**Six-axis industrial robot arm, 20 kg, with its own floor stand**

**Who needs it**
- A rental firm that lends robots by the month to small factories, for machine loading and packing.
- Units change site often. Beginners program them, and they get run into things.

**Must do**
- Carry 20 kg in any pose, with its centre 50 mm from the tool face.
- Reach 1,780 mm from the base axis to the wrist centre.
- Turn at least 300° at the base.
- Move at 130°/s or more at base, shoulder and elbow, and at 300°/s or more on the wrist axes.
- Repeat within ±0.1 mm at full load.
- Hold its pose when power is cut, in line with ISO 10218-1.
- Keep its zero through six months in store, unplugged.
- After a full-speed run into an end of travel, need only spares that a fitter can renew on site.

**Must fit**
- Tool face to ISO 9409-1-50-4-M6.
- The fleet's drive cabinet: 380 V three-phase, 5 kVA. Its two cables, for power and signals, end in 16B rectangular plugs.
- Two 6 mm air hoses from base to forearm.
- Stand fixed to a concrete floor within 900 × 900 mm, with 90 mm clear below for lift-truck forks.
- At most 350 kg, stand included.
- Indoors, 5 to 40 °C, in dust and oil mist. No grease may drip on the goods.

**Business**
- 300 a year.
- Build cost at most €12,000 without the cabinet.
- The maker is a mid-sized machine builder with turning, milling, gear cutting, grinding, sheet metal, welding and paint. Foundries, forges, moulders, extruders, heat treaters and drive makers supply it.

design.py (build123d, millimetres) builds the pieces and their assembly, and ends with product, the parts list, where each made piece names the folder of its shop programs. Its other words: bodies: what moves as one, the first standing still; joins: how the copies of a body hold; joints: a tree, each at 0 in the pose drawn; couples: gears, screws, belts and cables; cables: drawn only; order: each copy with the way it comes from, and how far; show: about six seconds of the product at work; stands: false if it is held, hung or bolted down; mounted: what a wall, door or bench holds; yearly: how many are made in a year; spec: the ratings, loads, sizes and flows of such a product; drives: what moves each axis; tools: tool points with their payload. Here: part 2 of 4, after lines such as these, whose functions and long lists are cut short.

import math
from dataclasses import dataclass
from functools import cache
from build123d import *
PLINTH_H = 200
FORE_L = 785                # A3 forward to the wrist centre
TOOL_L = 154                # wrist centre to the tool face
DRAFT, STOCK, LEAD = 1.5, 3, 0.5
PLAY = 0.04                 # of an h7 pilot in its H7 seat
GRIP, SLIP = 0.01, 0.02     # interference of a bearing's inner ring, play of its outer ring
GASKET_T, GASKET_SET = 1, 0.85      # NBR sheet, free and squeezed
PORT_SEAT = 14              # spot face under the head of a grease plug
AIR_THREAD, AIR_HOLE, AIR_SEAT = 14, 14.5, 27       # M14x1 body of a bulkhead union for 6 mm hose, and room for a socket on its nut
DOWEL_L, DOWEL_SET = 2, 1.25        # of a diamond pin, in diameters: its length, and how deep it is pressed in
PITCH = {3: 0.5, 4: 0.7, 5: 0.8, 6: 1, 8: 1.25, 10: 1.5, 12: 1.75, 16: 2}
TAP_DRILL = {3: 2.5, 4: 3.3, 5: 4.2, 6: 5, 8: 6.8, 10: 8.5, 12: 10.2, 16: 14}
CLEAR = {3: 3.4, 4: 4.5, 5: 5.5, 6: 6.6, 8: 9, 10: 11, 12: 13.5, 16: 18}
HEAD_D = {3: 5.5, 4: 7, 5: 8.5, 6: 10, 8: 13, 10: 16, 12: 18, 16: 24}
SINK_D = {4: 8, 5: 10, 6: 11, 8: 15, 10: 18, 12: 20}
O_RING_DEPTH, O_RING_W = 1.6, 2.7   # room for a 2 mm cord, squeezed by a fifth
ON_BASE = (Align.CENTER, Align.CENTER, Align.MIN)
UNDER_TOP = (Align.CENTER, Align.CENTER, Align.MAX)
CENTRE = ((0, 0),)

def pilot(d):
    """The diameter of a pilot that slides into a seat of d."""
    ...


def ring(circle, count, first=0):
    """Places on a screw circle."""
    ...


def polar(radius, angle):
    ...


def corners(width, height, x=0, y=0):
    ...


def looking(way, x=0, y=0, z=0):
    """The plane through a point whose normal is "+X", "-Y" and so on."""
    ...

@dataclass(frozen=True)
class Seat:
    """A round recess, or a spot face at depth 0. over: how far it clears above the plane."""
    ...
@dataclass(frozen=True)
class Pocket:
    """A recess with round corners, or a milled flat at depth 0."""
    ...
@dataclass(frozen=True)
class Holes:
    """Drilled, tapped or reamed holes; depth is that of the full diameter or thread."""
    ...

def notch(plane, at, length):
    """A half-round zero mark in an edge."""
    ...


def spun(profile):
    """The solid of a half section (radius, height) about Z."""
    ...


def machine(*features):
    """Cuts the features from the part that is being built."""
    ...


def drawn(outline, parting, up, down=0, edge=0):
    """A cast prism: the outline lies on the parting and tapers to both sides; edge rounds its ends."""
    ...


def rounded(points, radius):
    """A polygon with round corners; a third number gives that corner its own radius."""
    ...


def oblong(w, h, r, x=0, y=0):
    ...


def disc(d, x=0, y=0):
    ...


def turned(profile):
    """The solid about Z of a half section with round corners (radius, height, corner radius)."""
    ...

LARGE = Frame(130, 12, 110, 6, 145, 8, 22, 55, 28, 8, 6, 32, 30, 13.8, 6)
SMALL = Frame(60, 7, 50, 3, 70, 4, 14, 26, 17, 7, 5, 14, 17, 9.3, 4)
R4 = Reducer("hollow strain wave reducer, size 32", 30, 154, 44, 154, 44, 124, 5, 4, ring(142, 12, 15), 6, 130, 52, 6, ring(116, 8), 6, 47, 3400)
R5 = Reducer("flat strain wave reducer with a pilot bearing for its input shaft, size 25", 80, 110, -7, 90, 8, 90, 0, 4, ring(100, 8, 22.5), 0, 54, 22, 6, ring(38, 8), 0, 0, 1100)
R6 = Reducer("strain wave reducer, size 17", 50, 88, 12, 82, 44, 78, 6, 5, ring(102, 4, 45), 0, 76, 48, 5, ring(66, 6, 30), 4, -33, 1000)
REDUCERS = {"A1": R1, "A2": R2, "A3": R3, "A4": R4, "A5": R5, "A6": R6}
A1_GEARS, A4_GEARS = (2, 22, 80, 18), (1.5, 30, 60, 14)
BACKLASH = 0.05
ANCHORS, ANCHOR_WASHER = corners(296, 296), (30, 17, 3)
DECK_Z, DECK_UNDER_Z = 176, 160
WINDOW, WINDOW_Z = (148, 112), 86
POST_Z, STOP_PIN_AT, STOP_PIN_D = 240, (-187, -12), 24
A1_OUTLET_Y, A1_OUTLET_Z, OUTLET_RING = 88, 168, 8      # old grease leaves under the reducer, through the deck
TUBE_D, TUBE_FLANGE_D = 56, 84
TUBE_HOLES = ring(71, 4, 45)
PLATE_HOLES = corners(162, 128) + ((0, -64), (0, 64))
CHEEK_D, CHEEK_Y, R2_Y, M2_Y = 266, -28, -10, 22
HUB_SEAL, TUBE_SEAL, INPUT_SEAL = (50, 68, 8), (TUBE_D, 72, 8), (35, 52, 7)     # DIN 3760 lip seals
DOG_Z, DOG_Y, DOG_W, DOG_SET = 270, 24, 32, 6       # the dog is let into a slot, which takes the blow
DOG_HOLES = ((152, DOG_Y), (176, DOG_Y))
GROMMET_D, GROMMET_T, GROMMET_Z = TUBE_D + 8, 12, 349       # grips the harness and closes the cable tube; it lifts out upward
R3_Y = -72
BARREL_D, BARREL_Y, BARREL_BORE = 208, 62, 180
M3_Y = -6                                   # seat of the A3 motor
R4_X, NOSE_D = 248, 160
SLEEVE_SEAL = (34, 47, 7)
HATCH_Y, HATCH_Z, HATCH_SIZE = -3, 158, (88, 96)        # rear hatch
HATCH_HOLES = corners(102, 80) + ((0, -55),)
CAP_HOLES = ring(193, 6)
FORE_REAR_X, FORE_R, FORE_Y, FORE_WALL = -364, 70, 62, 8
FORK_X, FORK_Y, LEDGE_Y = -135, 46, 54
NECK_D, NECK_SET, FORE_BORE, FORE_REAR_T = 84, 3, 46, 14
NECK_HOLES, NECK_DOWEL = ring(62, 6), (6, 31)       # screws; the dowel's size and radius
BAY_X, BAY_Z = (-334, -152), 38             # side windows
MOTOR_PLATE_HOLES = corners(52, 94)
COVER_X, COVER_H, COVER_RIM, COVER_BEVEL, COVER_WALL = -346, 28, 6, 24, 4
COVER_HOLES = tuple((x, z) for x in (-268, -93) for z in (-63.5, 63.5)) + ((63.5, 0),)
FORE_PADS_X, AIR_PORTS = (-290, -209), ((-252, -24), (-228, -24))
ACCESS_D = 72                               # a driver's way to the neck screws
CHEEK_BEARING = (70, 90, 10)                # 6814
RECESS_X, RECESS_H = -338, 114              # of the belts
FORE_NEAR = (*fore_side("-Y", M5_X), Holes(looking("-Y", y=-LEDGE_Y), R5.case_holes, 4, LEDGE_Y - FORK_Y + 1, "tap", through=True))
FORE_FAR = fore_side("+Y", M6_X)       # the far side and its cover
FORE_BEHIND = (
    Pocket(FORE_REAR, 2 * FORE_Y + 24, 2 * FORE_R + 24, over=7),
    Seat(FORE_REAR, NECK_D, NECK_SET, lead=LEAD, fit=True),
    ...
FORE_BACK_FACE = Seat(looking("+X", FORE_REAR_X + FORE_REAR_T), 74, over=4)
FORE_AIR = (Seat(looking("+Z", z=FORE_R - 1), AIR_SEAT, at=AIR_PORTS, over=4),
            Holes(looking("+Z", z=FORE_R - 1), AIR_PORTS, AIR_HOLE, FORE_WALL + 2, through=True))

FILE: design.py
FORE_PAD_HOLES = Holes(looking("-Z", z=-FORE_R - 5), tuple((x, y) for x in FORE_PADS_X for y in (-28, 28)), 6, 10, "tap", over=2)
FORE_MARK = notch(looking("+Z", z=FORE_R + 1), (0, FORK_Y), 8)      # in line with the wrist's when the tool is square to the forearm


def fore_outline(rear, radius, corner):
    """Square at the rear, round about the wrist."""
    with BuildSketch() as s:
        with BuildLine():
            FilletPolyline((0, radius), (rear, radius), (rear, -radius), (0, -radius), radius=corner)
            ThreePointArc((0, -radius), (radius, 0), (0, radius))
        make_face()
    return s.face()


@cache
def fore_body():
    parting = looking("-Y")
    with BuildPart() as p:
        add(drawn(fore_outline(FORE_REAR_X - STOCK - 2, FORE_R + 1.5, 8), parting, FORE_Y + STOCK, FORE_Y + STOCK))
        for x in FORE_PADS_X:
            add(drawn(oblong(22, 14, 4, x, -FORE_R), parting, 42, 42, edge=2.5))
            fillet(p.edges(Select.NEW), 2)
    return p.part


@cache
def fore_room():
    """The motor bay with its side windows, the driver's way in, and the gap of the fork."""
    x0, x1 = FORE_REAR_X + FORE_REAR_T + 2, FORK_X - 8
    with BuildPart() as p:
        with Locations(((x0 + x1) / 2, 0, 0)):
            Box(x1 - x0, 2 * (LEDGE_Y - 10), 2 * (FORE_R - FORE_WALL + 1))
        fillet(p.edges(), 5)
        with Locations(*[looking("+Y", x, 0, -FORE_R - 3) for x in FORE_PADS_X]):   # ribs keep the pads' threads blind
            Cylinder(16, 2 * LEDGE_Y, mode=Mode.SUBTRACT)
        extrude(oblong(BAY_X[1] - BAY_X[0], 2 * BAY_Z, 6, sum(BAY_X) / 2).moved(Plane.XZ.location), FORE_Y + 5, both=True)
        with Locations(looking("+X", x1 - 2)):
            Cylinder(ACCESS_D / 2, 14, align=ON_BASE)
        extrude(oblong(240, 2 * FORK_Y, 8, FORK_X + 120), FORE_R + 8, both=True)
    return p.part


def make_forearm():
    with BuildPart() as p:
        add(fore_body())
        add(fore_room(), mode=Mode.SUBTRACT)
        machine(*FORE_NEAR, *FORE_FAR, *FORE_BEHIND, FORE_BACK_FACE, *FORE_AIR, FORE_MARK, FORE_PAD_HOLES)
    return p.part


# side cover (origin on its rim, on A5)
COVER_SEAT, COVER_SCALLOPS = 7, (13, 13, 13, 13, 30)
COVER_FACE = (Pocket(looking("-Z"), 440, 2 * FORE_R + 16, at=((-138, 0),)),
              Holes(looking("-Z"), COVER_HOLES, CLEAR[4], COVER_SEAT + 2, through=True))
COVER_BACK = tuple(Seat(looking("+Z", z=COVER_SEAT), d, at=(at,), over=COVER_H - COVER_SEAT) for at, d in zip(COVER_HOLES, COVER_SCALLOPS))


def cover_shell(wall):
    rows = ((-STOCK - wall, -0.2), (COVER_RIM - wall * 0.4, 0), (COVER_H - wall, COVER_BEVEL - wall * 0.6))
    with BuildPart() as p:
        loft([fore_outline(COVER_X + wall + inset, FORE_R - wall - inset, 6).moved(Pos(0, 0, z)) for z, inset in rows], ruled=True)
        fillet(p.edges().group_by(Axis.Z)[-1], 5)
    return p.part


def cover_room():
    with BuildPart() as p:
        add(cover_shell(COVER_WALL))
        for (x, z), d in zip(COVER_HOLES, COVER_SCALLOPS):                                          # screw bosses
            with Locations((x, z, -10)):
                Cone(d / 2 + 3, d / 2 + 4.5, COVER_H + 10, align=ON_BASE, mode=Mode.SUBTRACT)
    return p.part


def make_side_cover():
    with BuildPart() as p:
        add(cover_shell(0))
        add(cover_room(), mode=Mode.SUBTRACT)
        machine(*COVER_FACE, *COVER_BACK)
    return p.part


# ================================================================ wrist housing (origin at the wrist centre, A6 down)
WRIST_Y, WRIST_R, WRIST_PARTING_Y, R6_Z = 44, 58, -34, -88
LOBE_R, LOBE_Z = 62, 39
CARRIER_PILOT, CARRIER_FLANGE = 50, 76
CARRIER_CIRCLE, CARRIER_Z = 59, (32, 58)
CARRIER_HOLES = ring(CARRIER_CIRCLE, 4, 45)
R5_OUT_Y = -LEDGE_Y + R5.out_z
WRIST_WALL, WRIST_DATUM_D = 8, 20

WRIST_NEAR_FACE, WRIST_FAR_FACE = looking("-Y", y=-WRIST_Y), looking("+Y", y=WRIST_Y)
WRIST_R6, WRIST_LOW_SEAT = looking("-Z", z=R6_Z), looking("-Z", z=-WRIST_Y)
WRIST_NEAR = (
    Seat(WRIST_NEAR_FACE, R5.body_d - 10, WRIST_Y + R5_OUT_Y - 2, over=1),
    Seat(looking("-Y", y=R5_OUT_Y - 2), R5.out_d, 2, over=1, lead=LEAD, fit=True),
    Holes(looking("-Y", y=R5_OUT_Y), R5.out_holes, CLEAR[6], WRIST_WALL + 3, through=True),
    # bored with the reducer's seat, and closed by its output; the seats of both cartridges are placed from it
    Seat(looking("-Y", y=R5_OUT_Y), WRIST_DATUM_D, WRIST_WALL + 4, over=1, fit=True),
)
WRIST_FAR = (
    Seat(WRIST_FAR_FACE, 90, over=3),
    Seat(WRIST_FAR_FACE, CARRIER_PILOT, WRIST_Y - R5_OUT_Y - WRIST_WALL, lead=LEAD, fit=True),
    Holes(WRIST_FAR_FACE, CARRIER_HOLES, 4, 8, "tap"),
)
WRIST_BELOW = (
    Pocket(WRIST_R6, 112, 112, over=7),
    Seat(WRIST_R6, R6.pilot_d, -R6_Z - WRIST_Y, lead=LEAD, fit=True),
    Seat(WRIST_LOW_SEAT, CARRIER_PILOT, 20, over=1, lead=LEAD, fit=True),
    Holes(WRIST_LOW_SEAT, CARRIER_HOLES, 4, 8, "tap"),
    Holes(WRIST_R6, R6.case_holes, 5, 12, "tap"),
)
# grease goes in at the top and out at the rear, past the gears; a relief plug then closes the outlet
WRIST_PORTS = (looking("-X", 1.5 - WRIST_R, 0, -8), looking("+Z", 0, -14, LOBE_Z + LOBE_R - 2))
WRIST_GREASE = [(Seat(port, PORT_SEAT), Holes(port, CENTRE, 6, 12, "tap", through=True)) for port in WRIST_PORTS]
WRIST_MARK = notch(looking("+Z", z=FORE_R + 4), (0, WRIST_Y - 5), 7)


@cache
def wrist_body():
    low, parting = R6_Z - STOCK - 1, looking("-Y", y=WRIST_PARTING_Y)
    half = [(46, low, 10), (46, -52, 20), (WRIST_R + 1, -28, 40), (WRIST_R + 1, WRIST_R + 1, WRIST_R)]
    with BuildPart() as p:
        add(drawn(rounded(half + [(-x, z, r) for x, z, r in reversed(half)], 0), parting, WRIST_Y + WRIST_PARTING_Y, WRIST_Y - WRIST_PARTING_Y, edge=7))
        with Locations(looking("+Y", z=LOBE_Z)):
            add(turned([(0, -WRIST_Y + 0.5), (LOBE_R - 0.5, -WRIST_Y + 0.5, 5), (LOBE_R, WRIST_PARTING_Y), (LOBE_R - 1, -22, 30), (36, WRIST_Y - 4, 14), (0, WRIST_Y - 4)]))
        fillet(p.edges(Select.NEW), 4)
        add(drawn(disc(80), looking("+Y", y=WRIST_Y - 2), 4))
        add(drawn(oblong(24, 16, 4, 0, LOBE_Z + LOBE_R - 7.5), parting, 0, 31, edge=3))             # boss of the grease inlet
    return p.part


@cache
def wrist_room():
    """The bevel gear room."""
    near, far = R5_OUT_Y + WRIST_WALL + 2, 30
    with BuildPart() as p:
        extrude(rounded([(-51, -8, 10), (-51, 52, 50), (51, 52, 50), (51, -8, 10), (30, -31, 10), (-30, -31, 10)], 0).moved(looking("-Y", y=far).location), far - near)
        fillet([e for side in p.faces().filter_by(Plane.XZ) for e in side.edges()], 4)
        with Locations(looking("+Y", z=LOBE_Z + 4)):
            add(turned([(0, near + 1), (LOBE_R - 12, near + 1, 4), (31, far - 3, 8), (0, far - 3)]))
        for way, reach in (("+Y", WRIST_Y + 4), ("-Z", -R6_Z + 6)):
            with Locations(looking(way)):
                Cylinder(21, reach, align=ON_BASE)
        with Locations(looking("-Z", z=-WRIST_Y - STOCK)):
            Cylinder(R6.pilot_d / 2 - STOCK, -R6_Z - WRIST_Y + STOCK, align=ON_BASE)
    return p.part


def make_wrist_housing():
    with BuildPart() as p:
        add(wrist_body())
        add(wrist_room(), mode=Mode.SUBTRACT)
        machine(*WRIST_NEAR, *WRIST_FAR, *WRIST_BELOW, *WRIST_GREASE[0], *WRIST_GREASE[1], WRIST_MARK)
    return p.part


# ================================================================ plinth
TOP_SIZE, TOP_T = (620, 724), 16
LEG, LEG_WALL, LEG_INSET = 60, 4, 4
PAD, PAD_T, PAD_OUT = (128, 104), 10, 26    # foot plate, and how far it is set outward under its leg
FLOOR_PLATE, FLOOR_T = 160, 16
LEG_X, LEG_Y = (side / 2 - LEG_INSET - LEG / 2 for side in TOP_SIZE)
LEG_L = PLINTH_H - TOP_T - PAD_T - FLOOR_T
RAIL_W, RAIL_H = LEG, LEG
RAIL_L = {"short": 2 * LEG_X - LEG, "long": 2 * LEG_Y - LEG}
# one M12 anchor goes through each foot and its floor plate, clear of the top: it is drilled through the placed stand, and its nut stays in reach
# an emergency stop pulls on it with about 3 kN
PAD_HOLE, PAD_HOLE_D = (40, 0), 14
FLOOR_HOLE = Holes(looking("+Z", z=FLOOR_T), (PAD_HOLE,), PAD_HOLE_D, FLOOR_T, through=True)
FLOOR_WASHER, FLOOR_NUT, FLOOR_STUD_L = (24, 13, 2.5), (18, 12, 10.8), 48
TOP_HOLES = (Holes(looking("+Z", z=TOP_T), ANCHORS, 16, TOP_T, "tap", through=True),
             Holes(looking("+Z", z=TOP_T), ((148, 248), (220, -165)), 10, TOP_T, "tap", through=True))


def plate(w, h, r, thickness, *features):
    with BuildPart() as p:
        extrude(oblong(w, h, r), thickness)
        machine(*features)
    return p.part


def box_tube(w, h, length):
    with BuildPart() as p:
        with BuildSketch():
            RectangleRounded(w, h, 1.5 * LEG_WALL)
            RectangleRounded(w - 2 * LEG_WALL, h - 2 * LEG_WALL, 0.5 * LEG_WALL, mode=Mode.SUBTRACT)
        extrude(amount=length)
    return p.part


def make_plinth_top():
    return plate(*TOP_SIZE, 4, TOP_T, *TOP_HOLES)


def make_plinth_leg():
    return box_tube(LEG, LEG, LEG_L)


def make_short_rail():
    return box_tube(RAIL_W, RAIL_H, RAIL_L["short"])


def make_long_rail():
    return box_tube(RAIL_W, RAIL_H, RAIL_L["long"])


def make_plinth_foot():
    return plate(*PAD, 6, PAD_T, Holes(looking("+Z", z=PAD_T), (PAD_HOLE,), PAD_HOLE_D, PAD_T, through=True))


def make_floor_plate():
    return plate(FLOOR_PLATE, FLOOR_PLATE, 6, FLOOR_T, FLOOR_HOLE)


# ================================================================ sheet pieces
PLATE_SIZE, PLATE_T = (176, 146), 5
SOCKET_Y, SOCKET_CUT, SOCKET_HOLES = 52, (35, 86), corners(32, 103)     # Han 16B bulkhead housing
BOARD_SIZE, BOARD_T, BOARD_HOLES, BOARD_Y, STANDOFF_L = (60, 78), 1.6, corners(50, 68), -14, 10
BOARD_R, CELL_HEADER, SIGNAL_HEADER, ENCODER_HEADERS = 3, (-18, -22), (-1, 0), tuple((18, y) for y in range(-25, 26, 10))
CELL_Y, CELL_HOLDER_D = 41, 20              # the back-up cell is changed from outside
PILLAR_HOLES, PILLAR_L = ((-24, 44), (24, 44)), 100
PLATE_TAPS = (Holes(looking("+Z", z=PLATE_T), tuple((x + y, z) for y in (-SOCKET_Y, SOCKET_Y) for x, z in SOCKET_HOLES), 4, PLATE_T, "tap", through=True),
              Holes(looking("+Z", y=BOARD_Y, z=PLATE_T), BOARD_HOLES, 3, PLATE_T, "tap", through=True),
              Holes(looking("+Z", z=PLATE_T), PILLAR_HOLES, 5, PLATE_T, "tap", through=True))
# a split clamp on two pillars behind the plate holds the harness, so that no pull reaches the sockets or the board when the plate is drawn out
CLAMP_W, CLAMP_T, CLAMP_EAR, CLAMP_SCREWS = 100, 10, 12, ((-44, 0), (44, 0))
SADDLE_HALF = ((CLAMP_W / 2, 0, 1), (CLAMP_W / 2, 30, 6), (34, 53, 6))
CAP_HALF = ((CLAMP_W / 2, 0, 1), (CLAMP_W / 2, -CLAMP_EAR, 1), (38, -CLAMP_EAR, 1.5), (38, -42, 20))
SADDLE_FEATURES = (Holes(looking("+Z", z=CLAMP_T), PILLAR_HOLES, CLEAR[5], CLAMP_T, through=True), Holes(looking("-Y", z=CLAMP_T / 2), CLAMP_SCREWS, 4, 10, "tap"))
CLAMP_CAP_HOLES = Holes(looking("-Y", y=-CLAMP_EAR, z=CLAMP_T / 2), CLAMP_SCREWS, CLEAR[4], CLAMP_EAR, through=True)
HATCH_PLATE, HATCH_T, HATCH_UP = (116, 114), 6, 5
MOTOR_PLATE, MOTOR_PLATE_T, BELT_TAKE_UP = (76, 110), 5, 5
MOTOR_PLATE_TAPS = Holes(looking("+Z", z=MOTOR_PLATE_T), SMALL.holes, 4, MOTOR_PLATE_T, "tap", through=True)
SHIM_T, PULLEY_FLANGE_D, PULLEY_FLANGE_T, END_WASHER_D = 1, 44, 1.5, 22


def make_connector_plate():
    with BuildPart() as p:
        with BuildSketch():
            RectangleRounded(*PLATE_SIZE, 6)
            with Locations((-SOCKET_Y, 0), (SOCKET_Y, 0)):
                RectangleRounded(*SOCKET_CUT, 3, mode=Mode.SUBTRACT)
            with Locations(*PLATE_HOLES):
                Circle(CLEAR[5] / 2, mode=Mode.SUBTRACT)
            with Locations((0, CELL_Y)):
                Circle(CELL_HOLDER_D / 2 + 0.2, mode=Mode.SUBTRACT)
        extrude(amount=PLATE_T)
        machine(*PLATE_TAPS)
    return p.part


def clamp_jaw(half, *features):
    with BuildPart() as p:
        with BuildSketch():
            add(rounded([*half, *[(-x, y, r) for x, y, r in reversed(half)]], 0))
            Circle(GROMMET_D / 2, mode=Mode.SUBTRACT)
        extrude(amount=CLAMP_T)
        machine(*features)
    return p.part


def make_clamp_saddle():
    return clamp_jaw(SADDLE_HALF, *SADDLE_FEATURES)


def make_clamp_cap():
    return clamp_jaw(CAP_HALF, CLAMP_CAP_HOLES)


def make_hatch_cover():
    with BuildPart() as p:
        with BuildSketch():
            with Locations((0, -HATCH_UP)):
                RectangleRounded(*HATCH_PLATE, 8)
            with Locations(*HATCH_HOLES):
                Circle(CLEAR[5] / 2, mode=Mode.SUBTRACT)
        extrude(amount=HATCH_T)
    return p.part


def make_motor_plate():
    with BuildPart() as p:
        with BuildSketch():
            RectangleRounded(*MOTOR_PLATE, 5)
            Circle(SMALL.spigot / 2 + 0.15, mode=Mode.SUBTRACT)
            with Locations(*MOTOR_PLATE_HOLES):
                SlotCenterToCenter(BELT_TAKE_UP, CLEAR[5], mode=Mode.SUBTRACT)
        extrude(amount=MOTOR_PLATE_T)
        machine(MOTOR_PLATE_TAPS)
    return p.part


def washer(outside, bore, thickness, holes=()):
    with BuildPart() as p:
        with BuildSketch():
            Circle(outside / 2)
            Circle(bore / 2, mode=Mode.SUBTRACT)
            for at in holes:
                with Locations(at):
                    Circle(CLEAR[4] / 2, mode=Mode.SUBTRACT)
        extrude(amount=thickness)
    return p.part


SHIM_SIZE = (CARRIER_FLANGE - 1, CARRIER_PILOT + 0.4)


def make_bevel_shim():
    return washer(*SHIM_SIZE, SHIM_T, CARRIER_HOLES)


def make_pulley_flange():
    return washer(PULLEY_FLANGE_D, CLEAR[4], PULLEY_FLANGE_T)


def make_end_washer():
    return washer(END_WASHER_D, CLEAR[4], PULLEY_FLANGE_T)


def make_battery_board():
    return plate(*BOARD_SIZE, BOARD_R, BOARD_T, Holes(looking("+Z", z=BOARD_T), BOARD_HOLES, 3.2, BOARD_T, through=True))


# gaskets of the four kinds of cover
def gasket(outside, window, holes, screw):
    with BuildPart() as p:
        with BuildSketch():
            add(outside)
            add(window, mode=Mode.SUBTRACT)
            with Locations(*holes):
                Circle(CLEAR[screw] / 2, mode=Mode.SUBTRACT)
        extrude(amount=GASKET_T)
    return p.part


def make_plate_gasket():
    return gasket(oblong(*PLATE_SIZE, 6), oblong(*WINDOW, 10), PLATE_HOLES, 5)


def make_hatch_gasket():
    return gasket(oblong(*HATCH_PLATE, 8, 0, -HATCH_UP), oblong(*HATCH_SIZE, 10), HATCH_HOLES, 5)


def make_cap_gasket():
    return gasket(disc(BARREL_D - 3), disc(BARREL_BORE), CAP_HOLES, 5)


def make_cover_gasket():
    return gasket(fore_outline(COVER_X, FORE_R, 6), fore_outline(RECESS_X, RECESS_H / 2, 10), COVER_HOLES, 4)


# ================================================================ stops
DOG_T, DOG_SINK = 25, 13
DOG_OUTLINE = ((138, -18, 3), (156, -18, 3), (156, DOG_Y - DOG_W / 2, 6), (192, DOG_Y - DOG_W / 2, 3), (192, DOG_Y + DOG_W / 2, 3), (138, DOG_Y + DOG_W / 2, 3))
DOG_FEATURES = (Seat(looking("-Z", z=-DOG_T), SINK_D[12], DOG_SINK, tuple((x, -y) for x, y in DOG_HOLES), over=1),
                Holes(looking("-Z", z=DOG_SINK - DOG_T), tuple((x, -y) for x, y in DOG_HOLES), CLEAR[12], DOG_T - DOG_SINK, through=True))
STOP_PIN_L = 100
STOP_PIN = [(0, 0), (STOP_PIN_D / 2 - 1, 0), (pilot(STOP_PIN_D) / 2, 2), (pilot(STOP_PIN_D) / 2, STOP_PIN_L - 1.5), (STOP_PIN_D / 2 - 1.5, STOP_PIN_L), (0, STOP_PIN_L)]


def make_stop_dog():
    with BuildPart() as p:
        extrude(rounded(DOG_OUTLINE, 0), -DOG_T)
        machine(*DOG_FEATURES)
    return p.part


def make_stop_pin():
    return spun(STOP_PIN)


# ================================================================ turned pieces
def steps(start, *rows):
    """One side of a half section from (diameter, up to z) rows."""
    points = []
    for d, end in rows:
        points += [(d / 2, start), (d / 2, end)]
        start = end
    return points


def section(outside, inside, lead=LEAD):
    """The outside and the bore, both by rising z, with the outer corners of both broken by a lead-in."""
    loop = [*outside, *reversed(inside)]
    sides = [], []
    for k, (r, z) in enumerate(loop):
        a, b = Vector(loop[k - 1]) - Vector(r, z), Vector(loop[(k + 1) % len(loop)]) - Vector(r, z)
        sharp = r > 0 and b.cross(a).Z > 0 and abs(a.dot(b)) < 1e-6 and min(a.length, b.length) > 2.5 * lead
        sides[k >= len(outside)].extend([(r + v.X, z + v.Y) for v in (a.normalized() * lead, b.normalized() * lead)] if sharp else [(r, z)])
    return sides[0], sides[1][::-1]


def lathe(sides):
    return spun([*sides[0], *reversed(sides[1])])


def spur(module, teeth, backlash=BACKLASH, addendum=1.0, dedendum=1.25):
    """An involute outline, 20 degrees, with a tooth on +X."""
    pitch = module * teeth / 2
    base, tip, root = pitch * math.cos(math.radians(20)), pitch + addendum * module, pitch - dedendum * module
    involute = lambda r: math.tan(math.acos(min(base / r, 1))) - math.acos(min(base / r, 1))
    half = lambda r: math.degrees((math.pi / 2 - backlash) * module / (2 * pitch) + involute(pitch) - involute(r))
    start = max(base, root + 0.3 * module)
    with BuildSketch() as s:
        with BuildLine():
            for k in range(teeth):
                at, gap = 360 * k / teeth, 360 / teeth
                foot = min(half(start) + math.degrees(0.15 * module / root), 0.45 * gap)
                for side in (-1, 1):
                    Line(polar(root, at + side * foot), polar(start, at + side * half(start)))
                    ThreePointArc(*[polar(r, at + side * half(r)) for r in (start, (start + tip) / 2, tip)])
                ThreePointArc(*[polar(tip, at + side * half(tip)) for side in (-1, 0, 1)])
                Line(polar(root, at + foot), polar(root, at + gap - foot))
        make_face()
    return s.face()


def hob(module, teeth, z0, z1):
    """Cuts the teeth into the part that is being built."""
    with BuildSketch(Plane.XY.offset(z0)) as gaps:
        Circle(module * (teeth + 4) / 2)
        add(spur(module, teeth, addendum=1.02), mode=Mode.SUBTRACT)
    extrude(gaps.sketch, z1 - z0, mode=Mode.SUBTRACT)


def keyway(frame, z0, z1):
    """Broaches a hub's DIN 6885 keyway, toward +X."""
    with Locations((frame.hub_keyway / 2, 0, z0)):
        Box(frame.hub_keyway, frame.key + 0.02, z1 - z0, align=ON_BASE, mode=Mode.SUBTRACT)


def key_seat(shaft, width, length, z):
    """The DIN 6885 pocket of a key in a shaft along Z, toward +X."""
    return Pocket(looking("+X", shaft / 2, 0, z), width, length, width / 2 - 0.001, 0.6 * width, over=1)


def groove(d, z, width):
    """Turns a groove into the part that is being built, from z upward."""
    add(spun([(d / 2, z), (d, z), (d, z + width), (d / 2, z + width)]), mode=Mode.SUBTRACT)


def tip_d(module, teeth):
    return module * (teeth + 2)


# cable tube of A1 (origin on its flange's seat)
TUBE_L, TUBE_BORE, TUBE_FLANGE_T = GROMMET_Z - DECK_UNDER_Z - 2, 48, 6
SEAL_LAND_L = 20            # hardened and ground, at the free ends of this tube and of the A4 sleeve
OUTPUT_BORE = {"A1": TUBE_D + 0.2, "A4": SLEEVE_SEAL[0] + 0.2}      # of the hollow reducers; an O-ring closes each
TUBE_GROOVE = (OUTPUT_BORE["A1"] - 2 * O_RING_DEPTH, 30, O_RING_W)
CABLE_TUBE = section(steps(-TUBE_FLANGE_T, (TUBE_FLANGE_D, 0), (TUBE_D - PLAY, TUBE_L)), steps(-TUBE_FLANGE_T, (TUBE_BORE, TUBE_L)), 1)
TUBE_FEATURES = (Holes(looking("-Z", z=-TUBE_FLANGE_T), TUBE_HOLES, CLEAR[5], TUBE_FLANGE_T, through=True),)


def make_cable_tube():
    with BuildPart() as p:
        add(lathe(CABLE_TUBE))
        groove(*TUBE_GROOVE)
        machine(*TUBE_FEATURES)
    return p.part


# wheels on the hollow inputs of A1 and A4 (origin on the input's end face)
R1_INPUT, R4_INPUT = (90, 60, 20), (56, 37, 10)     # outside, bore, how far it stands behind the flange's seat
REGISTER = 3                                # depth of the recess that centres a wheel or the neck
CENTRE_GEAR_L, CENTRE_GEAR_HOLES = 34, ring(75, 6)
A4_WHEEL_L, A4_WHEEL_HOLES, A4_WHEEL_SINK = 51, ring(47, 4, 45), 5
CENTRE_GEAR = section(steps(-REGISTER, (100, CENTRE_GEAR_L - A1_GEARS[3]), (tip_d(A1_GEARS[0], A1_GEARS[2]), CENTRE_GEAR_L)),
                      steps(-REGISTER, (R1_INPUT[0], 0), (R1_INPUT[1], CENTRE_GEAR_L)))
A4_WHEEL = section(steps(-REGISTER, (64, A4_WHEEL_L - A4_GEARS[3]), (tip_d(A4_GEARS[0], A4_GEARS[2]), A4_WHEEL_L)), steps(-REGISTER, (R4_INPUT[0], 0), (R4_INPUT[1], A4_WHEEL_L)))
CENTRE_GEAR_FEATURES = (Holes(looking("+Z", z=CENTRE_GEAR_L), CENTRE_GEAR_HOLES, CLEAR[6], CENTRE_GEAR_L, through=True),)
A4_WHEEL_FEATURES = (Seat(looking("+Z", z=A4_WHEEL_L), SINK_D[4], A4_WHEEL_SINK, A4_WHEEL_HOLES, over=1),
                     Holes(looking("+Z", z=A4_WHEEL_L - A4_WHEEL_SINK), A4_WHEEL_HOLES, CLEAR[4], A4_WHEEL_L - A4_WHEEL_SINK, through=True))


def make_centre_gear():
    with BuildPart() as p:
        add(lathe(CENTRE_GEAR))
        hob(A1_GEARS[0], A1_GEARS[2], CENTRE_GEAR_L - A1_GEARS[3], CENTRE_GEAR_L)
        machine(*CENTRE_GEAR_FEATURES)
    return p.part


def make_a4_wheel():
    with BuildPart() as p:
        add(lathe(A4_WHEEL))
        hob(A4_GEARS[0], A4_GEARS[2], A4_WHEEL_L - A4_GEARS[3], A4_WHEEL_L)
        machine(*A4_WHEEL_FEATURES)
    return p.part


# pinions (origin on the motor shaft's collar)
A1_PINION_L, INPUT_PINION_L, A4_PINION_L = 80, 86, 24
INPUT_TEETH = (1.5, 17, 14)                 # module, teeth, width
A1_HUB_L, PINION_HUB_L, PINION_BORE_L, PINION_KEY_L, PINION_SCREW_Z = 44, 54, 49, 41, 66
KEY_RUN_OUT = (29, 4)                       # diameter and width of the groove in which a blind keyway ends
PINION_SEAL = (10, 6.7, 1)                  # under the screw, keeps the grease out of the bore


def pinion_bore(length):
    return steps(0, (LARGE.shaft, PINION_BORE_L), (CLEAR[6], PINION_SCREW_Z), (SINK_D[6], length))


A1_RELIEF_D, INPUT_RELIEF_D = 38, 21        # run-out for the hob
A1_PINION = section(steps(0, (HUB_SEAL[0], A1_HUB_L), (A1_RELIEF_D, A1_PINION_L - A1_GEARS[3]), (tip_d(*A1_GEARS[:2]), A1_PINION_L)), pinion_bore(A1_PINION_L))
INPUT_PINION = section(steps(0, (INPUT_SEAL[0], PINION_HUB_L), (INPUT_RELIEF_D, INPUT_PINION_L - INPUT_TEETH[2]), (tip_d(*INPUT_TEETH[:2]), INPUT_PINION_L)), pinion_bore(INPUT_PINION_L))
A4_PINION = section(steps(0, (26, A4_PINION_L - A4_GEARS[3]), (tip_d(*A4_GEARS[:2]), A4_PINION_L)), steps(0, (SMALL.shaft, A4_PINION_L)))


def pinion(sides, module, teeth, width, frame, key_l, run_out=None):
    length = sides[0][-1][1]
    with BuildPart() as p:
        add(lathe(sides))
        hob(module, teeth, length - width, length)
        if run_out:
            with Locations((0, 0, key_l)):
                Cylinder(run_out[0] / 2, run_out[1], align=ON_BASE, mode=Mode.SUBTRACT)
        keyway(frame, 0, key_l)
    return p.part


def make_a1_pinion():
    return pinion(A1_PINION, *A1_GEARS[:2], A1_GEARS[3], LARGE, PINION_KEY_L, KEY_RUN_OUT)


def make_input_pinion():
    return pinion(INPUT_PINION, *INPUT_TEETH, LARGE, PINION_KEY_L, KEY_RUN_OUT)


def make_a4_pinion():
    return pinion(A4_PINION, *A4_GEARS[:2], A4_GEARS[3], SMALL, A4_PINION_L)


# cable sleeve of A4 (origin on the reducer's output face)
SLEEVE_L, SLEEVE_BORE, SLEEVE_FLANGE_T, SLEEVE_HOLES = 132, 28, 5, ring(48, 3)
A4_SLEEVE = section(steps(-SLEEVE_L, (SLEEVE_SEAL[0], 0), (60, SLEEVE_FLANGE_T)), steps(-SLEEVE_L, (SLEEVE_BORE, SLEEVE_FLANGE_T)), 0.8)
SLEEVE_GROOVE = (OUTPUT_BORE["A4"] - 2 * O_RING_DEPTH, -22, O_RING_W)
SLEEVE_FEATURES = (Holes(looking("+Z", z=SLEEVE_FLANGE_T), SLEEVE_HOLES, CLEAR[4], SLEEVE_FLANGE_T, through=True),)


def make_a4_sleeve():
    with BuildPart() as p:
        add(lathe(A4_SLEEVE))
        groove(*SLEEVE_GROOVE)
        machine(*SLEEVE_FEATURES)
    return p.part


# neck (origin on the A4 reducer's output face)
NECK_L = FORE_L + FORE_REAR_X + NECK_SET - R4_X - R4.out_z
NECK_FLANGE_D, NECK_FLANGE_T = 140, 15
NECK_BORE, NECK_END_L = 42, 22
NECK = section([(NECK_FLANGE_D / 2, -REGISTER), (NECK_FLANGE_D / 2, NECK_FLANGE_T - 2), (NECK_FLANGE_D / 2 - 2, NECK_FLANGE_T), (NECK_D / 2 + 7, NECK_FLANGE_T),
                (NECK_D / 2 + 2, NECK_FLANGE_T + 3), (NECK_D / 2 - PLAY / 2, NECK_FLANGE_T + 10), (NECK_D / 2 - PLAY / 2, NECK_L)],
               steps(-REGISTER, (R4.out_d, 0), (70, NECK_L - NECK_END_L), (NECK_BORE, NECK_L)))
NECK_REAR = (Holes(looking("-Z"), R4.out_holes, CLEAR[6], NECK_FLANGE_T, through=True), Holes(looking("-Z"), ((R4.dowel_x, 0),), R4.dowel, 8, "ream"),
             notch(looking("-Z", z=-REGISTER), (-NECK_FLANGE_D / 2, 0), 10))

NECK_FRONT = (Holes(looking("+Z", z=NECK_L), NECK_HOLES, 6, 13, "tap"), Holes(looking("+Z", z=NECK_L), ((0, NECK_DOWEL[1]),), NECK_DOWEL[0], DOWEL_SET * NECK_DOWEL[0], "ream"))


def make_neck():
    with BuildPart() as p:
        add(lathe(NECK))
        machine(*NECK_REAR, *NECK_FRONT)
    return p.part


# bevel cartridge, alike on A5 and A6 (origin at the wrist centre)
BEVEL = (1.5, 20, 6, 30, 26, 10)            # module, teeth, face, mounting distance, hub, bore
SHAFT_BEARING, SPACER_D = (15, 28, 7), 18   # 6902 C3; only the inner rings are pressed, with a spacer between them
SHAFT_SEAL, SHAFT_SEAL_Z = (SPACER_D, 26, 6), 43    # runs on the hardened spacer, which is set in sealant, and keeps the grease from the outer bearing and the belt
SHAFT_SEAT_D, END_PLAY = SHAFT_BEARING[0] + GRIP, 0.1
CARRIER_SEAT_Z = WRIST_Y + SHIM_T
PULLEY_Z = LEDGE_Y + SMALL.collar_l
SHAFT_END_Z, SHAFT_SEAT_END = LEDGE_Y + SMALL.shaft_l, PULLEY_Z - 0.5      # the pulley bears on a collar, and that on the bearing
CIRCLIP_GROOVE = (14.3, CARRIER_Z[1], 1.1)  # DIN 471 - 15: diameter, from, width
CARRIER = section(steps(CARRIER_Z[0], (CARRIER_PILOT - PLAY, CARRIER_SEAT_Z), (CHEEK_BEARING[0] + GRIP, CARRIER_SEAT_Z + CHEEK_BEARING[2]), (CARRIER_FLANGE, CARRIER_Z[1])),
                  steps(CARRIER_Z[0], (SHAFT_BEARING[1] + SLIP, CARRIER_Z[0] + SHAFT_BEARING[2]), (24, SHAFT_SEAL_Z),
                        (SHAFT_SEAL[1], CARRIER_Z[1] - SHAFT_BEARING[2] - END_PLAY), (SHAFT_BEARING[1] + SLIP, CARRIER_Z[1])), 0.3)
CARRIER_FEATURES = (Holes(looking("+Z", z=CARRIER_Z[1]), CARRIER_HOLES, CLEAR[4], CARRIER_Z[1] - CARRIER_SEAT_Z, through=True),
                    Holes(looking("+Z", z=CARRIER_Z[1]), ring(CARRIER_CIRCLE, 2), 4, CARRIER_Z[1] - CARRIER_SEAT_Z, "tap", through=True))       # for jacking screws
SPACER_L, SPACER_BORE = CARRIER_Z[1] - CARRIER_Z[0] - 2 * SHAFT_BEARING[2], SHAFT_SEAT_D + SLIP
BEARING_SPACER, PULLEY_COLLAR = (section(steps(0, (SPACER_D, length)), steps(0, (bore, length)), 0.3)
                                 for bore, length in ((SPACER_BORE, SPACER_L), (SHAFT_BEARING[0] + 0.1, PULLEY_Z - CARRIER_Z[1])))
BEVEL_SHAFT = section(steps(12, (BEVEL[5] - 0.02, BEVEL[3]), (18.5, CARRIER_Z[0]), (SHAFT_SEAT_D, SHAFT_SEAT_END), (SMALL.shaft - 0.02, SHAFT_END_Z)),
                      steps(12, (0, SHAFT_END_Z)), 0.3)
BEVEL_KEY = (3, 10, 23)                     # width, length, middle
SHAFT_KEYS = (key_seat(BEVEL[5], *BEVEL_KEY), key_seat(SMALL.shaft, SMALL.key, SMALL.key_l, LEDGE_Y + SMALL.key_z))
SHAFT_TAP = Holes(looking("+Z", z=SHAFT_END_Z), CENTRE, 4, 12, "tap")


def make_bearing_carrier():
    with BuildPart() as p:
        add(lathe(CARRIER))
        machine(*CARRIER_FEATURES)
    return p.part


def make_bearing_spacer():
    return lathe(BEARING_SPACER)


def make_pulley_collar():
    return lathe(PULLEY_COLLAR)


def make_bevel_shaft():
    with BuildPart() as p:
        add(lathe(BEVEL_SHAFT))
        groove(*CIRCLIP_GROOVE)
        machine(*SHAFT_KEYS, SHAFT_TAP)
    return p.part


# cap with the bearing that takes the belt's pull off the A5 wave generator (origin on the back of the reducer)
INPUT_BEARING, INPUT_BEARING_Z = (25, 37, 7), 0.5   # 6805, on the pulley's hub; it floats in the cap
INPUT_CAP_PILOT, INPUT_CAP_T, INPUT_CAP_L, INPUT_CAP_HOLES = 60, 3, 7.5, ring(68, 4)
INPUT_CAP = section(steps(-1.5, (pilot(INPUT_CAP_PILOT), 0), (78, INPUT_CAP_T), (45, INPUT_CAP_L)),
                    steps(-1.5, (54, INPUT_BEARING_Z), (INPUT_BEARING[1] + SLIP, INPUT_CAP_L)), 0.3)
INPUT_CAP_FEATURES = (Holes(looking("+Z", z=INPUT_CAP_T), INPUT_CAP_HOLES, CLEAR[4], INPUT_CAP_T, through=True),)


def make_input_cap():
    with BuildPart() as p:
        add(lathe(INPUT_CAP))
        machine(*INPUT_CAP_FEATURES)
    return p.part


# HTD 5M pulley (origin on the shaft's collar)
PULLEY_TEETH, PULLEY_D, PULLEY_L, PULLEY_FACE = 24, 37, 20, 10.5
GROOVE_R, GROOVE_DEPTH, TOOTH_TIP_R, BELT_W, BELT_T = 1.65, 2.2, 0.5, 9, 1.7
GROOVE_AT = PULLEY_D / 2 - GROOVE_DEPTH + GROOVE_R
PULLEY_NOSE = (SMALL.collar, INPUT_BEARING_Z)       # bears on the collar alone, and holds the hub clear of the A5 reducer's output
PULLEY = section(steps(0, PULLEY_NOSE, (pilot(INPUT_BEARING[0]), INPUT_BEARING_Z + INPUT_BEARING[2]), (27, PULLEY_L - PULLEY_FACE - PULLEY_FLANGE_T),
                       (PULLEY_FLANGE_D, PULLEY_L - PULLEY_FACE), (PULLEY_D, PULLEY_L)), steps(0, (SMALL.shaft, PULLEY_L)), 0.3)


def make_pulley():
    with BuildSketch() as teeth:
        Circle(PULLEY_D / 2)
        with PolarLocations(GROOVE_AT, PULLEY_TEETH):
            Circle(GROOVE_R, mode=Mode.SUBTRACT)
        fillet(teeth.vertices(), TOOTH_TIP_R)
    with BuildPart() as p:
        add(lathe(PULLEY))
        with BuildSketch(Plane.XY.offset(PULLEY_L)):
            Circle(PULLEY_D / 2 + 1)
            add(teeth.sketch, mode=Mode.SUBTRACT)
        extrude(amount=-PULLEY_FACE, mode=Mode.SUBTRACT)
        keyway(SMALL, 0, PULLEY_L)
    return p.part


# tool flange, ISO 9409-1-50-4-M6 (origin on the A6 reducer's output face)
FLANGE_D, FLANGE_T, FLANGE_SINK = 84, TOOL_L + R6_Z - R6.out_z, 12
TOOL_STEP = (63, 6)         # the standard's outside, and its height; the screws' heads lie below its shoulder
TOOL_FLANGE = section(steps(-2, (FLANGE_D, FLANGE_T - TOOL_STEP[1]), (TOOL_STEP[0], FLANGE_T)), steps(-2, (R6.out_d, 0), (20, FLANGE_T - 6), (31.5, FLANGE_T)))
FLANGE_FACE = looking("+Z", z=FLANGE_T)
FLANGE_FEATURES = (
    Seat(FLANGE_FACE, SINK_D[5], FLANGE_SINK, R6.out_holes, over=1),
    Holes(FLANGE_FACE.offset(-FLANGE_SINK), R6.out_holes, CLEAR[5], FLANGE_T - FLANGE_SINK, through=True),
    Holes(FLANGE_FACE, ring(50, 4, 45), 6, FLANGE_T, "tap", through=True),
    Holes(FLANGE_FACE, ((25, 0),), 6, FLANGE_T, "ream", through=True),
    Holes(looking("-Z"), ((R6.dowel_x, 0),), R6.dowel, 5, "ream"),      # from behind, as it lies under the step's edge
)
FLANGE_MARK = notch(looking("-Z", z=-2), (-FLANGE_D / 2, 0), 5)


def make_tool_flange():
    with BuildPart() as p:
        add(lathe(TOOL_FLANGE))
        machine(*FLANGE_FEATURES, FLANGE_MARK)
    return p.part


# ================================================================ bought pieces
def tube(outside, bore, z0, z1):
    return spun([(bore / 2, z0), (outside / 2, z0), (outside / 2, z1), (bore / 2, z1)])


def thread(d, start, end, male=False, pitch=None):
    return {"male": male, "d": d, "pitch": pitch or PITCH[d], "from": list(start), "to": list(end)}


def threads_of(*features):
    return [thread(f.d, f.on.from_local_coords((*at, 0)), f.on.from_local_coords((*at, -f.depth))) for f in features if f.kind == "tap" for at in f.at]


def hex_socket(across, top, depth):
    with BuildSketch(Plane.XY.offset(top)) as s:
        RegularPolygon(across / 2, 6, major_radius=False)
    extrude(s.sketch, -depth, mode=Mode.SUBTRACT)


KEY_SIZE = {3: 2.5, 4: 3, 5: 4, 6: 5, 8: 6, 10: 8, 12: 10, 16: 14}


@cache
def make_cap_screw(d, length):
    r, head, point = d / 2, HEAD_D[d] / 2, min(0.12 * d, 0.6)
    with BuildPart() as p:
        add(spun([(0, -length), (r - point, -length), (r, point - length), (r, 0), (head, 0), (head, 0.9 * d), (head - 0.09 * d, d), (0, d)]))
        hex_socket(KEY_SIZE[d], d, 0.55 * d)
    return p.part


@cache
def make_button_screw(d, length):
    r, head, high, point = d / 2, 0.95 * d if d < 6 else 5.25, 0.55 * d, min(0.12 * d, 0.6)
    with BuildPart() as p:
        add(spun([(0, -length), (r - point, -length), (r, point - length), (r, 0), (head, 0), (head, 0.15 * high), (0.9 * head, 0.4 * high), (0.41 * head, high), (0, high)]))
        hex_socket(0.62 * d, high, 0.6 * high)
    return p.part


@cache
def make_set_screw(d, length):
    r, point = d / 2, min(0.12 * d, 0.6)
    with BuildPart() as p:
        add(spun([(0, -length), (r - point, -length), (r, point - length), (r, 0), (0, 0)]))
        hex_socket(d / 2, 0, 0.39 * length)
    return p.part


def make_dowel(d, length):
    return lathe(section(steps(0, (d, length)), steps(0, (0, length)), 0.1 * d))


DOWEL_EASE, DOWEL_LAND = 0.03, 0.2          # how much smaller its head is; the width of the head's two lands, in diameters


def make_diamond_pin(d):
    """Its head bears only on two lands toward +Y and -Y: it clocks a link and leaves the centring to the pilot"""
    shank, length, land, waist = DOWEL_SET * d, DOWEL_L * d, DOWEL_LAND * d / 2, 0.38 * d
    with BuildPart() as p:
        add(lathe(section(steps(0, (d, shank), (d - DOWEL_EASE, length)), steps(0, (0, length)), 0.1 * d)))
        with BuildSketch(Plane.XY.offset(shank)) as relief:
            Polygon((land, d / 2), (waist, 0), (land, -d / 2), (d, -d / 2), (d, d / 2), align=None)
            mirror(about=Plane.YZ)
        extrude(relief.sketch, length - shank, dir=(0, 0, 1), mode=Mode.SUBTRACT)
    return p.part


def make_key(width, length):
    with BuildPart() as p:
        with BuildSketch():
            SlotOverall(length, width, rotation=90)
        extrude(amount=width)
    return p.part


def make_o_ring(bore, cord=2):
    with BuildPart() as p:
        Torus((bore + cord) / 2, cord / 2)
    return p.part


def o_ring_groove(bore):
    """A face groove for a 2 mm cord."""
    return tube(bore + 2 * O_RING_W, bore - 0.2, -O_RING_DEPTH, 0)


def make_lip_seal(shaft, outside, width):
    r, big = shaft / 2, outside / 2 + 0.05
    return spun([(r + 1, 0), (big, 0), (big, width), (big - 1.5, width), (big - 1.5, 1.8), (r + 2.6, 1.8), (r + 2.2, width - 1), (r + 0.8, width - 1), (r - 0.2, width - 2.2), (r + 1, 2)])


def make_bearing_ring(size, outer):
    bore, outside, width = size
    split, gap = bore + 0.323 * (outside - bore), 0.02 * outer
    track = steps(0, (split + 0.5 * outer, 0.3 * width - gap), (split + 0.3 * (outside - bore) + 2 * gap, 0.7 * width + gap), (split + 0.5 * outer, width))
    return lathe((steps(0, (outside, width)), track) if outer else (track, steps(0, (bore, width))))


def make_circlip():
    with BuildPart() as p:
        add(tube(18.6, CIRCLIP_GROOVE[0], 0, 1))
        with Locations((8, 0)):
            Box(4, 2, 4, mode=Mode.SUBTRACT)
    return p.part


def make_grease_nipple():
    with BuildPart() as p:
        add(spun([(0, -5.5), (3, -5.5), (3, 0), (2.6, 3), (2.2, 6), (3.2, 7.5), (2.2, 10), (0, 10)]))
        with BuildSketch():
            RegularPolygon(3.5, 6, major_radius=False)
        extrude(amount=3)
    return p.part


PLUG_THREAD_L = 5


def make_grease_plug():
    """Its head seats on the spot face, over a captive NBR ring"""
    with BuildPart() as p:
        add(spun([(0, -PLUG_THREAD_L), (2.4, -PLUG_THREAD_L), (3, 0.6 - PLUG_THREAD_L), (3, 0), (5.5, 0), (5.5, 3), (5, 3.5), (0, 3.5)]))
        hex_socket(3, 3.5, 3)
    return p.part


def make_relief_plug():
    """Lets the warm air out of a gear room; its valve is left out"""
    with BuildPart() as p:
        add(spun([(0, -PLUG_THREAD_L), (2.4, -PLUG_THREAD_L), (3, 0.6 - PLUG_THREAD_L), (3, 0), (4, 0), (4, 8), (3, 9), (0, 9)]))
        add(make_nut(10, 6, 4))
    return p.part


def make_nut(across, bore, height):
    with BuildPart() as p:
        with BuildSketch():
            RegularPolygon(across / 2, 6, major_radius=False)
            Circle(bore / 2, mode=Mode.SUBTRACT)
        extrude(amount=height)
    return p.part


# bulkhead elbow with a collet at each end (origin on the wall's inner face)
AIR_THREAD_L, AIR_TOP, AIR_NUT = 18, 30, (17, AIR_THREAD, 4)
AIR_MOUTH, HOSE_SET = (23, 0, -12), 16      # the inner collet, and how deep a hose goes into either


def make_air_fitting():
    arm, _, drop = AIR_MOUTH
    collet = lambda end: ((9, end - 2), (11, end))
    with BuildPart() as p:
        add(spun([(0, drop - 7), *steps(drop - 7, (13, -1), (AIR_THREAD, AIR_THREAD_L), (12, AIR_TOP - 4), *collet(AIR_TOP)), (0, AIR_TOP)]))
        add(make_nut(AIR_NUT[0], 6, -AIR_NUT[2]))
        with Locations(looking("+X", z=drop)):
            add(spun([(0, 0), *steps(0, (12, arm - 4), *collet(arm)), (0, arm)]))
        for mouth, bore, reach in ((looking("+Z", z=AIR_TOP), 5, AIR_TOP - drop + 3), (looking("+X", *AIR_MOUTH), 4, arm)):
            machine(Seat(mouth, 6.1, HOSE_SET, over=1), Seat(mouth, bore, reach, over=1))
    return p.part


LOCK_WASHER_T, LUG_T, LUG_BARREL = 0.7, 1, (-17, 0, 3)      # earth point


def make_ring_lug():
    with BuildPart() as p:
        with BuildSketch():
            Circle(6)
            Rectangle(-LUG_BARREL[0], 4, align=(Align.MAX, Align.CENTER))
            Circle(3.2, mode=Mode.SUBTRACT)
        extrude(amount=LUG_T)
        with Locations(looking("+X", *LUG_BARREL)):
            Cylinder(2.9, 9, align=ON_BASE)
            Cylinder(2, 8, align=ON_BASE, mode=Mode.SUBTRACT)
    return p.part


def make_standoff(d, length):
    with BuildPart() as p:
        with BuildSketch():
            RegularPolygon({3: 5.5, 5: 8}[d] / 2, 6, major_radius=False)
        extrude(amount=length)
        Cylinder(d / 2, PLATE_T, align=UNDER_TOP)
        with Locations((0, 0, length)):
            Cylinder(d / 2, 2.5 * d, align=UNDER_TOP, mode=Mode.SUBTRACT)
    return p.part


def standoff_threads(d, length):
    return [thread(d, (0, 0, 0), (0, 0, -PLATE_T), True), thread(d, (0, 0, length), (0, 0, length - 2.5 * d))]


# AA panel holder (origin on the plate's outer face)
CELL, CELL_Z, CELL_CAP_D, CELL_HOLDER_L = (14.5, 50.5), -53, 17, 60


def make_cell_holder():
    return lathe(section(steps(-CELL_HOLDER_L, (CELL_HOLDER_D - 1.5, -12), (CELL_HOLDER_D, 0), (25, 4)),
                         [(0, -CELL_HOLDER_L), (0, CELL_Z), (4, CELL_Z), (4, CELL_Z - 4), *steps(CELL_Z - 4, (CELL[0] + 0.7, -4), (CELL_CAP_D, 4))], 0.3))


def make_cell_nut():
    return make_nut(24, CELL_HOLDER_D, -4)


def make_cell_cap():
    top = CELL_Z + CELL[1]
    with BuildPart() as p:
        add(lathe(section(steps(top, (CELL_CAP_D, 4), (23, 14)), steps(top, (0, 14)))))
        with Locations((0, 0, 14)):
            with PolarLocations(12, 12):
                Cylinder(1.2, 9, align=UNDER_TOP, mode=Mode.SUBTRACT)
    return p.part


def make_cell():
    return lathe(section(steps(0, (CELL[0], CELL[1] - 1.5), (4.5, CELL[1])), steps(0, (0, CELL[1])), 0.3))


# ---------------------------------------------------------------- servo motors (origin on the flange's face, shaft +Z, sockets +X)
def stator_outline(frame):
    """Square, with the corners relieved for the screws and shallow cooling grooves."""
    side = frame.side
    with BuildSketch() as s:
        Rectangle(side, side)
        relief = 2 * (side / 2 - frame.holes[0][0] + HEAD_D[frame.screw] / 2 + 1.5)
        with Locations(*corners(side, side)):
            RectangleRounded(relief, relief, HEAD_D[frame.screw] / 2, mode=Mode.SUBTRACT)
        with PolarLocations(side / 2, 4):
            with GridLocations(1, side / 9, 1, 5):
                Rectangle(side / 40, side / 30, mode=Mode.SUBTRACT)
    return s.face()


def sockets(m):
    """The faces that the power and the encoder socket stand on."""
    return (looking("+X", (m.brake_d or m.frame.side) / 2, 0, -m.stator - m.brake / 2), looking("+X", m.encoder_d / 2, 0, -m.stator - m.brake - m.encoder / 2))


def socket_l(plug):
    return round(0.6 * plug)


def add_socket(plane, plug):
    with Locations(plane):
        Box(plug + 4, plug + 4, 5, align=UNDER_TOP)
        Cylinder(plug / 2, socket_l(plug), align=ON_BASE)


MOTOR_SEAL = (SMALL.collar, 30, 7)          # of the A4 motor, whose shaft stands in the grease
MOTOR_SEAL_SEAT = Seat(looking("+Z", z=SMALL.spigot_h), *MOTOR_SEAL[1:], over=1)


def make_motor_stator(m, sealed):
    f = m.frame
    with BuildPart() as p:
        extrude(oblong(f.side, f.side, f.side / 10), -f.flange)
        extrude(stator_outline(f), -m.stator)
        add(lathe(section(steps(0, (pilot(f.spigot), f.spigot_h)), steps(0, (0, f.spigot_h)))))
        machine(Holes(Plane.XY, f.holes, CLEAR[f.screw], f.flange, through=True))
        Cylinder(f.collar / 2 + 0.05, 3 * m.stator, mode=Mode.SUBTRACT)
        add(tube(0.55 * f.side + 1, 0, 8 - m.stator, -14), mode=Mode.SUBTRACT)
        if sealed:
            add(o_ring_groove(f.spigot + 2), mode=Mode.SUBTRACT)
        if sealed and f is SMALL:
            machine(MOTOR_SEAL_SEAT)
    return p.part


def motor_end_tap(f):
    return Holes(looking("+Z", z=f.shaft_l), CENTRE, f.end_screw, 2.6 * f.end_screw + 1.4, "tap")


def make_motor_rotor(m):
    f, tail = m.frame, -m.stator - m.brake - m.encoder / 2
    with BuildPart() as p:
        add(lathe(section(steps(tail, (f.collar, 8.1 - m.stator), (0.55 * f.side, -14.1), (f.collar, f.collar_l), (f.shaft - 0.02, f.shaft_l)), steps(tail, (0, f.shaft_l)), 0.3)))
        machine(key_seat(f.shaft, f.key, f.key_l, f.key_z), motor_end_tap(f))
    return p.part


def make_motor_brake(m):
    f = m.frame
    with BuildPart() as p:
        extrude((disc(m.brake_d) if m.brake_d else stator_outline(f)).moved(Pos(0, 0, -m.stator)), -m.brake)
        Cylinder(f.collar / 2 + 0.5, 600, mode=Mode.SUBTRACT)
        add_socket(sockets(m)[0], m.plugs[0])
    return p.part


def make_motor_encoder(m):
    top, r = -m.stator - m.brake, m.encoder_d / 2
    with BuildPart() as p:
        add(turned([(m.frame.collar / 2 + 0.5, top), (r, top), (r, top - m.encoder, 2), (0, top - m.encoder), (0, top - m.encoder + 4), (m.frame.collar / 2 + 0.5, top - m.encoder + 4)]))
        add_socket(sockets(m)[1], m.plugs[1])
    return p.part


def plug_outlet(plug):
    """Where the lead leaves an elbow plug, toward +X."""
    return Vector(1.5 * plug, 0, socket_l(plug) + 0.4 * plug + 2 if plug < 16 else 1.9 * plug)


def make_plug(plug):
    out = plug_outlet(plug)
    with BuildPart() as p:
        add(spun([(0, 0), (plug / 2 + 2.5, 0), (plug / 2 + 2.5, socket_l(plug) + 1), (plug / 2, socket_l(plug) + 1), (plug / 2, out.Z + plug / 2 - 1), (plug / 2 - 1, out.Z + plug / 2), (0, out.Z + plug / 2)]))
        with Locations(looking("+X", z=out.Z)):
            Cylinder(0.4 * plug, out.X, align=ON_BASE)
        Cylinder(plug / 2, socket_l(plug) + 0.6, align=ON_BASE, mode=Mode.SUBTRACT)
    return p.part


# ---------------------------------------------------------------- reducers: case, output and input, without the gearing inside
GAP = 0.1
SPLINE_D = 50
R5_BACK = looking("-Z", z=R5.flange_t)
R5_CAP_SEAT = (Seat(R5_BACK, INPUT_CAP_PILOT, 2, over=0.5), Holes(R5_BACK, INPUT_CAP_HOLES, 4, 9, "tap"))
R6_GROOVE = (R6.pilot_d - 2 * O_RING_DEPTH, -4.9, O_RING_W)     # the O-ring of A6 lies round the pilot, as the wrist's face is narrow


def back_z(r):
    return min(-r.pilot_l, r.flange_t)


def race(r):
    """Diameter, start and end of the output's bearing race."""
    return min(r.out_d + 4, min(r.body_d, r.pilot_d) - 6), back_z(r) + 4, min(r.body_z - 4, r.out_z - 20)


def spline_z(axis):
    """Where the input pinion's teeth lie in the A2 and A3 reducers."""
    end = {"A2": R2_Y - M2_Y, "A3": R3_Y - M3_Y}[axis] + LARGE.collar_l + INPUT_PINION_L
    return end - INPUT_TEETH[2], end


def output_features(axis):
    r = REDUCERS[axis]
    face = looking("+Z", z=r.out_z)
    taps = [Holes(face, r.out_holes, r.out_screw, {5: 10, 6: 12}.get(r.out_screw, 23), "tap")]
    return taps + [Holes(face, SLEEVE_HOLES, 4, 10, "tap")] * (axis == "A4") + [Holes(face, ((r.dowel_x, 0),), r.dowel, DOWEL_SET * r.dowel)] * bool(r.dowel)


def make_reducer_case(axis):
    r = REDUCERS[axis]
    d, z0, z1 = race(r)
    with BuildPart() as p:
        add(lathe(section(steps(back_z(r), (pilot(r.pilot_d), 0.5), (pilot(r.body_d), r.body_z)) if r.pilot_d != r.body_d else steps(back_z(r), (pilot(r.body_d), r.body_z)),
                          steps(back_z(r), (d - 6, z0), (d, z1), (d - 6, z1 + 3), (r.out_d + GAP, r.body_z)))))
        with BuildSketch():
            add(oblong(r.flange_d, r.flange_d, 12) if axis == "A6" else disc(r.flange_d))
            Circle(max(d, r.out_d) / 2 + 0.5, mode=Mode.SUBTRACT)
        extrude(amount=r.flange_t)
        head = looking("+Z" if r.flange_t > 0 else "-Z", z=r.flange_t)
        machine(Holes(head, r.case_holes, CLEAR[r.case_screw], abs(r.flange_t), through=True))
        if r.sunk:
            machine(Seat(head, SINK_D[r.case_screw], r.sunk, r.case_holes, over=0.5))
        if r.jack_holes:
            machine(Holes(head, r.jack_holes, TAP_DRILL[r.case_screw], r.flange_t, through=True))
        if axis in ("A1", "A2", "A3", "A4"):
            add(o_ring_groove(r.pilot_d + 2).mirror(Plane.XY), mode=Mode.SUBTRACT)
        if axis in ("A4", "A6"):
            machine(notch(looking("+Z", z=r.body_z), (-r.body_d / 2, 0), 14))
        if axis == "A5":
            machine(*R5_CAP_SEAT)
        if axis == "A6":
            add(tube(r.pilot_d + 1, R6_GROOVE[0], R6_GROOVE[1], R6_GROOVE[1] + R6_GROOVE[2]), mode=Mode.SUBTRACT)
            with Locations((0, 0, r.flange_t)):
                with GridLocations(22, r.flange_d + 1, 3, 2):
                    Cylinder(2, 12, mode=Mode.SUBTRACT)
            with Locations((0, 0, r.body_z)):
                with PolarLocations(r.body_d / 2, 24):
                    Cylinder(2, 8, mode=Mode.SUBTRACT)
    return p.part


def input_outline(axis):
    """(diameter, up to z) rows of the input, after its first z."""
    if axis in ("A2", "A3"):
        z0, z1 = spline_z(axis)
        return z0 - 1, (SPLINE_D, z1 + 1)
    if axis == "A5":
        return -SMALL.shaft_l, (SMALL.shaft - 0.02, -SMALL.collar_l), (SMALL.collar, -2), (48, 5), (10, 16)
    if axis == "A6":
        return PULLEY_Z + R6_Z, (24, 8), (44, 20)
    outside, _, behind = R1_INPUT if axis == "A1" else R4_INPUT
    return -behind, (outside - PLAY, 6), (outside + 20, 24)


def make_reducer_output(axis):
    r = REDUCERS[axis]
    d, z0, z1 = race(r)
    start, *rows = input_outline(axis)
    collar = [(pilot(r.out_d), r.body_z + 1), (76, r.out_z - 4)] * (axis == "A5")
    outside = [(d - 6 - GAP, z0 + GAP), (d - GAP, z1 - GAP), (d - 6 - GAP, z1 + 3 + GAP), *collar, (pilot(r.out_d), r.out_z)]
    with BuildPart() as p:
        add(lathe(section(steps(back_z(r), *outside), steps(back_z(r), (OUTPUT_BORE.get(axis, 0), r.out_z)))))
        room = [(size + 2 * GAP, z + math.copysign(GAP, size - following)) for (size, z), (following, _) in zip(rows, [*rows[1:], (0, 0)])]
        add(spun([(0, start - GAP), *steps(start - GAP, *room), (0, room[-1][1])]), mode=Mode.SUBTRACT)
        if axis == "A1":                                                                            # the grease's way through the gearing
            machine(Holes(looking("+Z", z=r.out_z), ((0, -A1_OUTLET_Y),), TAP_DRILL[6], r.out_z - back_z(r), through=True))
        if axis in ("A2", "A3"):
            add(tube(INPUT_SEAL[0] + 5, 0, back_z(r), start), mode=Mode.SUBTRACT)
        machine(*output_features(axis))
    return p.part


def input_features(axis):
    if axis == "A5":
        return [Holes(looking("-Z", z=-SMALL.shaft_l), CENTRE, 4, 12, "tap")]
    if axis in ("A1", "A4"):
        behind, holes, screw = (R1_INPUT[2], CENTRE_GEAR_HOLES, 6) if axis == "A1" else (R4_INPUT[2], A4_WHEEL_HOLES, 4)
        return [Holes(looking("-Z", z=-behind), holes, screw, 2.5 * screw + 1, "tap")]
    return []


def make_reducer_input(axis):
    start, *rows = input_outline(axis)
    end = rows[-1][1]
    with BuildPart() as p:
        add(lathe(section(steps(start, *rows), steps(start, ({"A1": R1_INPUT[1], "A4": R4_INPUT[1]}.get(axis, 0), end)), 0.3)))
        if axis in ("A2", "A3"):
            extrude(spur(*INPUT_TEETH[:2], -BACKLASH, 1.15, 1.05).moved(Pos(0, 0, start)), end - start, mode=Mode.SUBTRACT)
        if axis == "A5":
            machine(key_seat(SMALL.shaft, SMALL.key, SMALL.key_l, -SMALL.key_z))
        if axis == "A6":
            add(tube(SMALL.shaft, 0, start, start + 22), mode=Mode.SUBTRACT)
            keyway(SMALL, start, start + 22)
        machine(*input_features(axis))
    return p.part
